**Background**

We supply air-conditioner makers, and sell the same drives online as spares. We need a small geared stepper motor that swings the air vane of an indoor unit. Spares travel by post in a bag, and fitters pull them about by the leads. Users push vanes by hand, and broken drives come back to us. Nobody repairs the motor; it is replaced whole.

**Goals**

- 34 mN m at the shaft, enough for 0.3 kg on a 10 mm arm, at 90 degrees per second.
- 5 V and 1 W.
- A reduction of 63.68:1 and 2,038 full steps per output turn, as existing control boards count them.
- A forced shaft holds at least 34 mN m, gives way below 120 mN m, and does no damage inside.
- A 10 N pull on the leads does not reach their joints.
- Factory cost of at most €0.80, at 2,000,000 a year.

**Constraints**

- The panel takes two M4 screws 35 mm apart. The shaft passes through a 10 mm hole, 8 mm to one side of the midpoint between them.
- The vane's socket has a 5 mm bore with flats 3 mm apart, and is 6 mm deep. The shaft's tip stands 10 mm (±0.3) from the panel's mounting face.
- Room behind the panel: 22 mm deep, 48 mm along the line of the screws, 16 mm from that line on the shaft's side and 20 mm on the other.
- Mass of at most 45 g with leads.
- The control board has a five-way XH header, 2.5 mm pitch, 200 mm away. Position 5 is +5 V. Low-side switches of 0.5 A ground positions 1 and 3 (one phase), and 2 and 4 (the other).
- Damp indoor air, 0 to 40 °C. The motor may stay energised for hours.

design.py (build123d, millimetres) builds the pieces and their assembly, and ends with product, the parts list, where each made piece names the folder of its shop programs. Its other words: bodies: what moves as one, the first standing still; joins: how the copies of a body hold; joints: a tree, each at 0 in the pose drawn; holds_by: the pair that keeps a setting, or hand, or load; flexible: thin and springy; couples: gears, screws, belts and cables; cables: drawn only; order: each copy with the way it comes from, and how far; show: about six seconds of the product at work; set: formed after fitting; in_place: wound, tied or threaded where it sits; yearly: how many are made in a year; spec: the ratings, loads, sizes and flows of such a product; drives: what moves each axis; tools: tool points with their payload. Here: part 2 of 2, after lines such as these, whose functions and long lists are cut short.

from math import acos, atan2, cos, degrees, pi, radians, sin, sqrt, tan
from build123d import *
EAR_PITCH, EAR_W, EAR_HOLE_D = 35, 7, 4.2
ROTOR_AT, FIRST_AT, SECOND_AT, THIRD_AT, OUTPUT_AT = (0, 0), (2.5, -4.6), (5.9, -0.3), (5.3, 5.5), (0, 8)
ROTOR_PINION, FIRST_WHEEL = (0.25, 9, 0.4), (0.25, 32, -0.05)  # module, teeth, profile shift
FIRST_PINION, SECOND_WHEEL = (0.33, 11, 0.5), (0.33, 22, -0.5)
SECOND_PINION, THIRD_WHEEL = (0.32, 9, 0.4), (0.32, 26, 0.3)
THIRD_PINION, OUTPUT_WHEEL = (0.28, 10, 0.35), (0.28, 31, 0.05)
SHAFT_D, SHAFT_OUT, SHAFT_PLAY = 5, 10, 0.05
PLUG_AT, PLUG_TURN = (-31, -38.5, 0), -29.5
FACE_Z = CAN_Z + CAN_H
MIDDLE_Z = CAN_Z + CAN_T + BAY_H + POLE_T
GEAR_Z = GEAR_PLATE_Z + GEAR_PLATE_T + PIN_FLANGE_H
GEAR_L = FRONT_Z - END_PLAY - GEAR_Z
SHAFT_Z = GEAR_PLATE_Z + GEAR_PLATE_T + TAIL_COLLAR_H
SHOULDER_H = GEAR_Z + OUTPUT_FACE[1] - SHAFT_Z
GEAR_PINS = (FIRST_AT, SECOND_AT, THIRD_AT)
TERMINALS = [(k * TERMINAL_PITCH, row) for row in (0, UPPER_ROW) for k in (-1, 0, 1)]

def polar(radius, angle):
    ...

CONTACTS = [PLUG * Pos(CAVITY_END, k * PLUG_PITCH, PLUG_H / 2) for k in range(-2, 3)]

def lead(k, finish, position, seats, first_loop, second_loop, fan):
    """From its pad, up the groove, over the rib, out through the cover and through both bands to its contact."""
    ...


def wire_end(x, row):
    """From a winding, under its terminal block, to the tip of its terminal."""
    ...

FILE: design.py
# Each lead: colour, plug position, its angle within each band, its two loops, and where it fans out to the plug
LEADS = [
    ("#1440dc plastic", 1, (324, 108),  # blue
     [(-1.6, -23, 15.5), (-1.6, -28.7, 13.5), (-3.5, -33.7, 11.7), (-9.4, -33.6, 10.3), (-19, -29.5, 8.8), (-29.4, -23, 7.1), (-35.6, -15.2, 5.5), (-37.3, -6.4, 3.9), (-35.3, 3.1, 2.5), (-29.7, 10.4, 2), (-22.2, 15.7, 1.5)],
     [(-5.6, 21.4, 0.7), (7.1, 15.4, 1), (19.9, 12, 1.7), (24.1, 7.3, 1.6), (25.1, -1.4, 0.8), (23.2, -14.8, 0.6), (17.8, -24.9, 0.7), (8.9, -33.4, 0.9), (-1.1, -39.8, 1.4)], (-18.8, -44.5, 2.1)),
    ("#ff9cbe plastic", 2, (180, 36),  # pink
     [(-0.6, -22.3, 14.5), (0.4, -28.5, 12.5), (-1.3, -33.5, 10.6), (-8.9, -34.6, 8.7), (-19.1, -31.5, 6.9), (-28.9, -24.4, 5.5), (-34.5, -16.4, 4.5), (-36.2, -7.3, 4), (-34.4, 2.8, 4), (-29.3, 11, 3.9), (-22.3, 16.5, 3.7)],
     [(-6.3, 20.9, 2.9), (6.9, 16.2, 2.7), (21.2, 12.2, 2.6), (25.9, 7.7, 2.9), (25.6, -3.3, 3.1), (22, -15.5, 2.6), (16.1, -25.1, 1.7), (7.8, -32.5, 0.9), (-1, -38.5, 0.6)], (-18.8, -43.3, 0.9)),
    ("#f51e23 plastic", 5, (108, 180),  # red
     [(-0.2, -23.6, 16.2), (-0.1, -29.4, 13.8), (-2.2, -34.9, 11.5), (-10.1, -35.9, 9.3), (-19.8, -32.6, 7.1), (-29.7, -24.9, 4.8), (-34.4, -16.1, 3.1), (-35.7, -6.2, 2.6), (-33.7, 3.7, 2.8), (-28.7, 10.5, 3.1), (-22.5, 16.6, 2.4)],
     [(-5.6, 21.1, 1.8), (6.1, 14.4, 1.2), (19, 10.9, 0.7), (25.4, 8.1, 0.6), (27, -2.2, 0.7), (25, -15.9, 0.9), (19.3, -26.7, 1.4), (9.9, -35.1, 2.1), (-0.6, -39.8, 2.7)], (-18.6, -40.2, 2.9)),
    ("#ff7314 plastic", 4, (252, 252),  # orange
     [(1.8, -24.2, 16.8), (2.6, -29.7, 15.8), (-0.5, -33.3, 14.7), (-8.7, -33.2, 13), (-18.9, -29.6, 11.1), (-28.3, -23.1, 9.2), (-33.8, -15.7, 7.5), (-35.4, -7.6, 6.2), (-33.8, 2.3, 5.2), (-28.8, 9.8, 4.3), (-22.2, 15.4, 3.1)],
     [(-6.4, 19.7, 2.4), (6.6, 15, 2.7), (20.6, 10.6, 2.9), (24.5, 8.2, 2.6), (25.8, -2.2, 1.7), (24, -15.8, 1.4), (17.9, -26.1, 1.5), (9, -34.2, 2), (-0.9, -38.8, 2.4)], (-18.6, -40.9, 1.7)),
    ("#ffe81e plastic", 3, (36, 324),  # yellow
     [(2.6, -23.3, 15.5), (3.1, -28.8, 14.7), (-0.4, -32.7, 13.7), (-8.7, -32.3, 12.1), (-18.9, -28.8, 10.1), (-28.1, -22.3, 8.1), (-33.5, -14.7, 6.1), (-34.7, -6, 4.2), (-32.5, 3.9, 2.3), (-28, 11.5, 0.8), (-22.5, 16.9, 0.7)],
     [(-6, 22.6, 0.7), (7.4, 16.9, 0.7), (21.5, 12.9, 0.9), (26.8, 9.3, 1.6), (26.7, -2.8, 2.4), (23.6, -16.5, 2.7), (16.9, -26.2, 2.6), (8.2, -33.4, 2.2), (-1, -37.6, 1.5)], (-18.7, -42.1, 1.1)),
]

STEEL = {"material": "steel DC01", "finish": "zinc steel"}
GALVANISED = {"material": "galvanised steel DX51D", "finish": "zinc steel"}
ACETAL = {"material": "acetal (POM)", "finish": "#f2f0e6 plastic"}
NYLON = {"material": "PA6", "finish": "#eeeadc plastic"}  # fills the rotor's thin pinion, and runs on acetal
UP, FROM_FRONT = [0, 0, 1], [0, -1, 0]
TERMINAL_PINS = [f"Terminal pin-{k + 1}" for k in range(len(TERMINALS))]
PINS = [f"Gear pin-{k + 1}" for k in range(len(GEAR_PINS))]
CRIMPS = [f"Crimp contact-{k + 1}" for k in range(len(CONTACTS))]

product = {
    "name": "Geared stepper motor, 5 V",
    "yearly": 2000000,
    "pieces": {
        "Can": {"folder": "can", **STEEL, "set": True},
        "Back foil": {"folder": "back_foil", "material": "PET", "finish": "#c8ccd0 plastic"},
        "Rotor pin": {"folder": "rotor_pin", "material": "stainless steel 304", "finish": "stainless steel", "set": True},
        "Middle pole plate": {"folder": "middle_pole_plate", **STEEL},
        "Bobbin": {"folder": "bobbin", "material": "PBT-GF30", "finish": "#e8e0c4 plastic"},
        "Winding": {"bought": "enamelled copper wire 0.1 mm, 2 x 400 turns, centre-tapped stator winding 5 V, 2 x 50 ohm", "material": "copper", "finish": "copper", "grams": 3.3},
        "Coil tape": {"bought": "polyester insulating tape 2.5 mm", "material": "PET", "finish": "clear", "grams": 0.03},
        "Terminal pin": {"folder": "terminal_pin", "material": "brass C260", "finish": "tin"},
        "Junction board": {"folder": "junction_board", "material": "FR4", "finish": "green"},
        "Top pole plate": {"folder": "top_pole_plate", **STEEL},
        "Thrust washer": {"folder": "thrust_washer", "material": "phosphor bronze", "finish": "bronze"},
        "Magnet ring": {"bought": "ferrite rotor ring magnet 10 x 8 x 9, 16 poles", "material": "ferrite", "finish": "#3a3836 paint", "grams": 1.2},
        "Rotor hub": {"folder": "rotor_hub", **NYLON},
        "Gear plate": {"folder": "gear_plate", **GALVANISED},
        "Gear pin": {"folder": "gear_pin", "material": "stainless steel 304", "finish": "stainless steel", "set": True},
        "First gear": {"folder": "first_gear", **ACETAL},
        "Second gear": {"folder": "second_gear", **ACETAL},
        "Third gear": {"folder": "third_gear", **ACETAL},
        "Output gear": {"folder": "output_gear", **ACETAL},
        "Clutch disc": {"folder": "clutch_disc", "material": "stainless spring steel 301", "finish": "stainless steel", "flexible": True},
        "Output shaft": {"folder": "output_shaft", "material": "brass CW617N", "finish": "brass", "set": True},
        "Output bush": {"folder": "output_bush", "material": "acetal (POM)", "finish": "#d4d2d0 plastic"},
        "Front plate": {"folder": "front_plate", **GALVANISED},
        "Lead cover": {"folder": "lead_cover", "material": "PA6", "finish": "#0a6cf0 plastic"},
        "Plug housing": {"bought": "JST XHP-5 plug housing, 2.5 mm pitch, 3 A", "material": "PA6", "finish": "#d6d6d4 plastic", "grams": 0.3},
        "Crimp contact": {"bought": "JST SXH-001T-P0.6 crimp contact, 3 A", "material": "phosphor bronze", "finish": "tin", "grams": 0.05},
        "Band": {"bought": "PVC tape band round the leads", "material": "PVC", "finish": "black plastic", "grams": 0.02},
    },
    "bodies": {
        "stator": ["Can-1"],
        "shaft": ["Output shaft-1", "Clutch disc-1"],
        "output gear": ["Output gear-1"],
        "third gear": ["Third gear-1"],
        "second gear": ["Second gear-1"],
        "first gear": ["First gear-1"],
        "rotor": ["Rotor hub-1", "Magnet ring-1"],
    },
    "joins": [
        ["Rotor pin-1", "Can-1", "stake"],
        ["Can-1", "Front plate-1", "stake"],
        ["Back foil-1", "Can-1", "glue"],
        ["Bobbin-1", "Middle pole plate-1", "overmould"],
        ["Bobbin-1", "Middle pole plate-2", "overmould"],
        *[[f"Winding-{k}", "Bobbin-1", "tie"] for k in (1, 2)],
        *[[f"Coil tape-{k}", f"Winding-{k}", "glue"] for k in (1, 2)],
        *[[terminal, "Bobbin-1", "press"] for terminal in TERMINAL_PINS],
        *[[terminal, "Junction board-1", "solder"] for terminal in TERMINAL_PINS],
        ["Rotor hub-1", "Magnet ring-1", "overmould"],
        *[[gear_pin, "Gear plate-1", "stake"] for gear_pin in PINS],
        ["Output shaft-1", "Clutch disc-1", "stake"],
        ["Output bush-1", "Front plate-1", "press"],
        ["Lead cover-1", "Can-1", "snap"],
        *[[crimp, "Plug housing-1", "snap"] for crimp in CRIMPS],
    ],
    "joints": [
        {"name": "output", "type": "hinge", "on": "stator", "moves": "output gear", "at": [*OUTPUT_AT, FACE_Z], "axis": UP},
        {"name": "clutch", "type": "hinge", "on": "output gear", "moves": "shaft", "at": [*OUTPUT_AT, SHAFT_Z + SHOULDER_H], "axis": UP, "holds_by": ["Clutch disc-1", "Output gear-1"]},
        {"name": "third gear", "type": "hinge", "on": "stator", "moves": "third gear", "at": [*THIRD_AT, GEAR_Z + GEAR_L / 2], "axis": UP},
        {"name": "second gear", "type": "hinge", "on": "stator", "moves": "second gear", "at": [*SECOND_AT, GEAR_Z + GEAR_L / 2], "axis": UP},
        {"name": "first gear", "type": "hinge", "on": "stator", "moves": "first gear", "at": [*FIRST_AT, GEAR_Z + GEAR_L / 2], "axis": UP},
        {"name": "rotor", "type": "hinge", "on": "stator", "moves": "rotor", "at": [*ROTOR_AT, MIDDLE_Z], "axis": UP},
    ],
    # The power runs the other way, from the rotor to the output; teeth, pins and clutch are greased
    "couples": [
        {"follows": "third gear", "drive": "output", "ratio": -OUTPUT_WHEEL[1] / THIRD_PINION[1], "between": ["Third gear-1", "Output gear-1"]},
        {"follows": "second gear", "drive": "third gear", "ratio": -THIRD_WHEEL[1] / SECOND_PINION[1], "between": ["Second gear-1", "Third gear-1"]},
        {"follows": "first gear", "drive": "second gear", "ratio": -SECOND_WHEEL[1] / FIRST_PINION[1], "between": ["First gear-1", "Second gear-1"]},
        {"follows": "rotor", "drive": "first gear", "ratio": -FIRST_WHEEL[1] / ROTOR_PINION[1], "between": ["Rotor hub-1", "First gear-1"]},
    ],
    "drives": [{"joint": "output", "by": ["Winding-1", "Magnet ring-1"], "rated": 0.034, "peak": 0.037, "speed": 90, "brake": False}],
    "tools": [{"on": "Output shaft-1", "at": [*OUTPUT_AT, FACE_Z + SHAFT_OUT], "payload_kg": 0.3}],  # the rating is a torque: this mass on a 10 mm arm
    # Supply: one rail, +5 V at 0.2 A, from the outside driver through plug position 5 and the red lead to both centre taps.
    # Lower winding: blue (position 1) and yellow (3). Upper winding: pink (2) and orange (4).
    # Each end takes 0.1 A into one channel of the driver's Darlington array (0.5 A); the leads are 26 AWG, the contacts 3 A.
    # The motor has no brake, encoder, sensor or stop button: the driver stops it by opening all four ends.
    "cables": [lead(k, *row) for k, row in enumerate(LEADS)] + [wire_end(x, row) for x, row in TERMINALS],
    "order": [
        {"put": ["Can-1"]},
        {"put": ["Rotor pin-1"], "from": UP, "travel": 22},
        {"group": "coil unit", "steps": [
            {"put": ["Middle pole plate-1"]},
            {"put": ["Middle pole plate-2"], "from": UP, "travel": 5},
            {"put": ["Bobbin-1"], "from": UP, "travel": 12},  # moulded round the two plates
            {"put": TERMINAL_PINS, "from": FROM_FRONT, "travel": 6},
            {"put": ["Winding-1", "Winding-2"], "in_place": "wound"},
            {"put": ["Coil tape-1", "Coil tape-2"], "in_place": "wound"},
            {"put": ["Junction board-1"], "from": FROM_FRONT, "travel": 4},  # after the tips are dipped; its leads are soldered in and formed
        ]},
        {"put": ["@coil unit"], "from": UP, "travel": 22},
        {"put": ["Top pole plate-1"], "from": UP, "travel": 14},
        {"put": ["Thrust washer-1"], "from": UP, "travel": 20},
        {"group": "rotor", "steps": [{"put": ["Magnet ring-1"]}, {"put": ["Rotor hub-1"], "from": UP, "travel": 12}]},  # moulded into the ring
        {"put": ["@rotor"], "from": UP, "travel": 20},
        {"group": "gear frame", "steps": [{"put": ["Gear plate-1"]}, {"put": PINS, "from": UP, "travel": 8}]},
        {"put": ["@gear frame"], "from": UP, "travel": 10},
        {"put": ["Third gear-1"], "from": UP, "travel": 10},
        {"put": ["Second gear-1"], "from": UP, "travel": 10},
        {"put": ["First gear-1"], "from": UP, "travel": 10},
        {"group": "output", "steps": [
            {"put": ["Output shaft-1"]},
            {"put": ["Output gear-1"], "from": [0, 0, -1], "travel": 9},
            {"put": ["Clutch disc-1"], "from": [0, 0, -1], "travel": 6},
        ]},
        {"put": ["@output"], "from": UP, "travel": 10},
        {"put": ["Lead cover-1"], "from": FROM_FRONT, "travel": 8},  # slid along the bare leads; it lifts as its toe passes the sill
        {"group": "front", "steps": [{"put": ["Front plate-1"]}, {"put": ["Output bush-1"], "from": [0, 0, -1], "travel": 4}]},
        {"put": ["@front"], "from": UP, "travel": 14},
        {"put": ["Back foil-1"], "from": [0, 0, -1], "travel": 3},
        {"group": "plug", "steps": [{"put": ["Plug housing-1"]}, {"put": CRIMPS, "from": [*polar(1, PLUG_TURN), 0], "travel": 8}]},
        {"put": ["@plug"], "from": UP, "travel": 10},  # the contacts are crimped to the leads before they go into the housing
        {"put": ["Band-1", "Band-2"], "in_place": "wound"},
    ],
    "show": [
        {"move": {"output": 270}, "seconds": 3, "steady": True},
        {"move": {"output": 180}, "seconds": 1.6},
        {"move": {"output": 360}, "seconds": 2, "steady": True},
    ],
    "spec": {
        "grams": 42,
        "volts": 5,
        "watts": 1,
        "mates": [["Front plate-1", f"holes {EAR_PITCH}"]],
        "loads": [{"joint": "output", "newton_metres": 0.034}],  # 14 MPa in the last teeth; 31 MPa while a forced shaft slips the clutch at 75 mN m, and 41 MPa at worst
    },
}
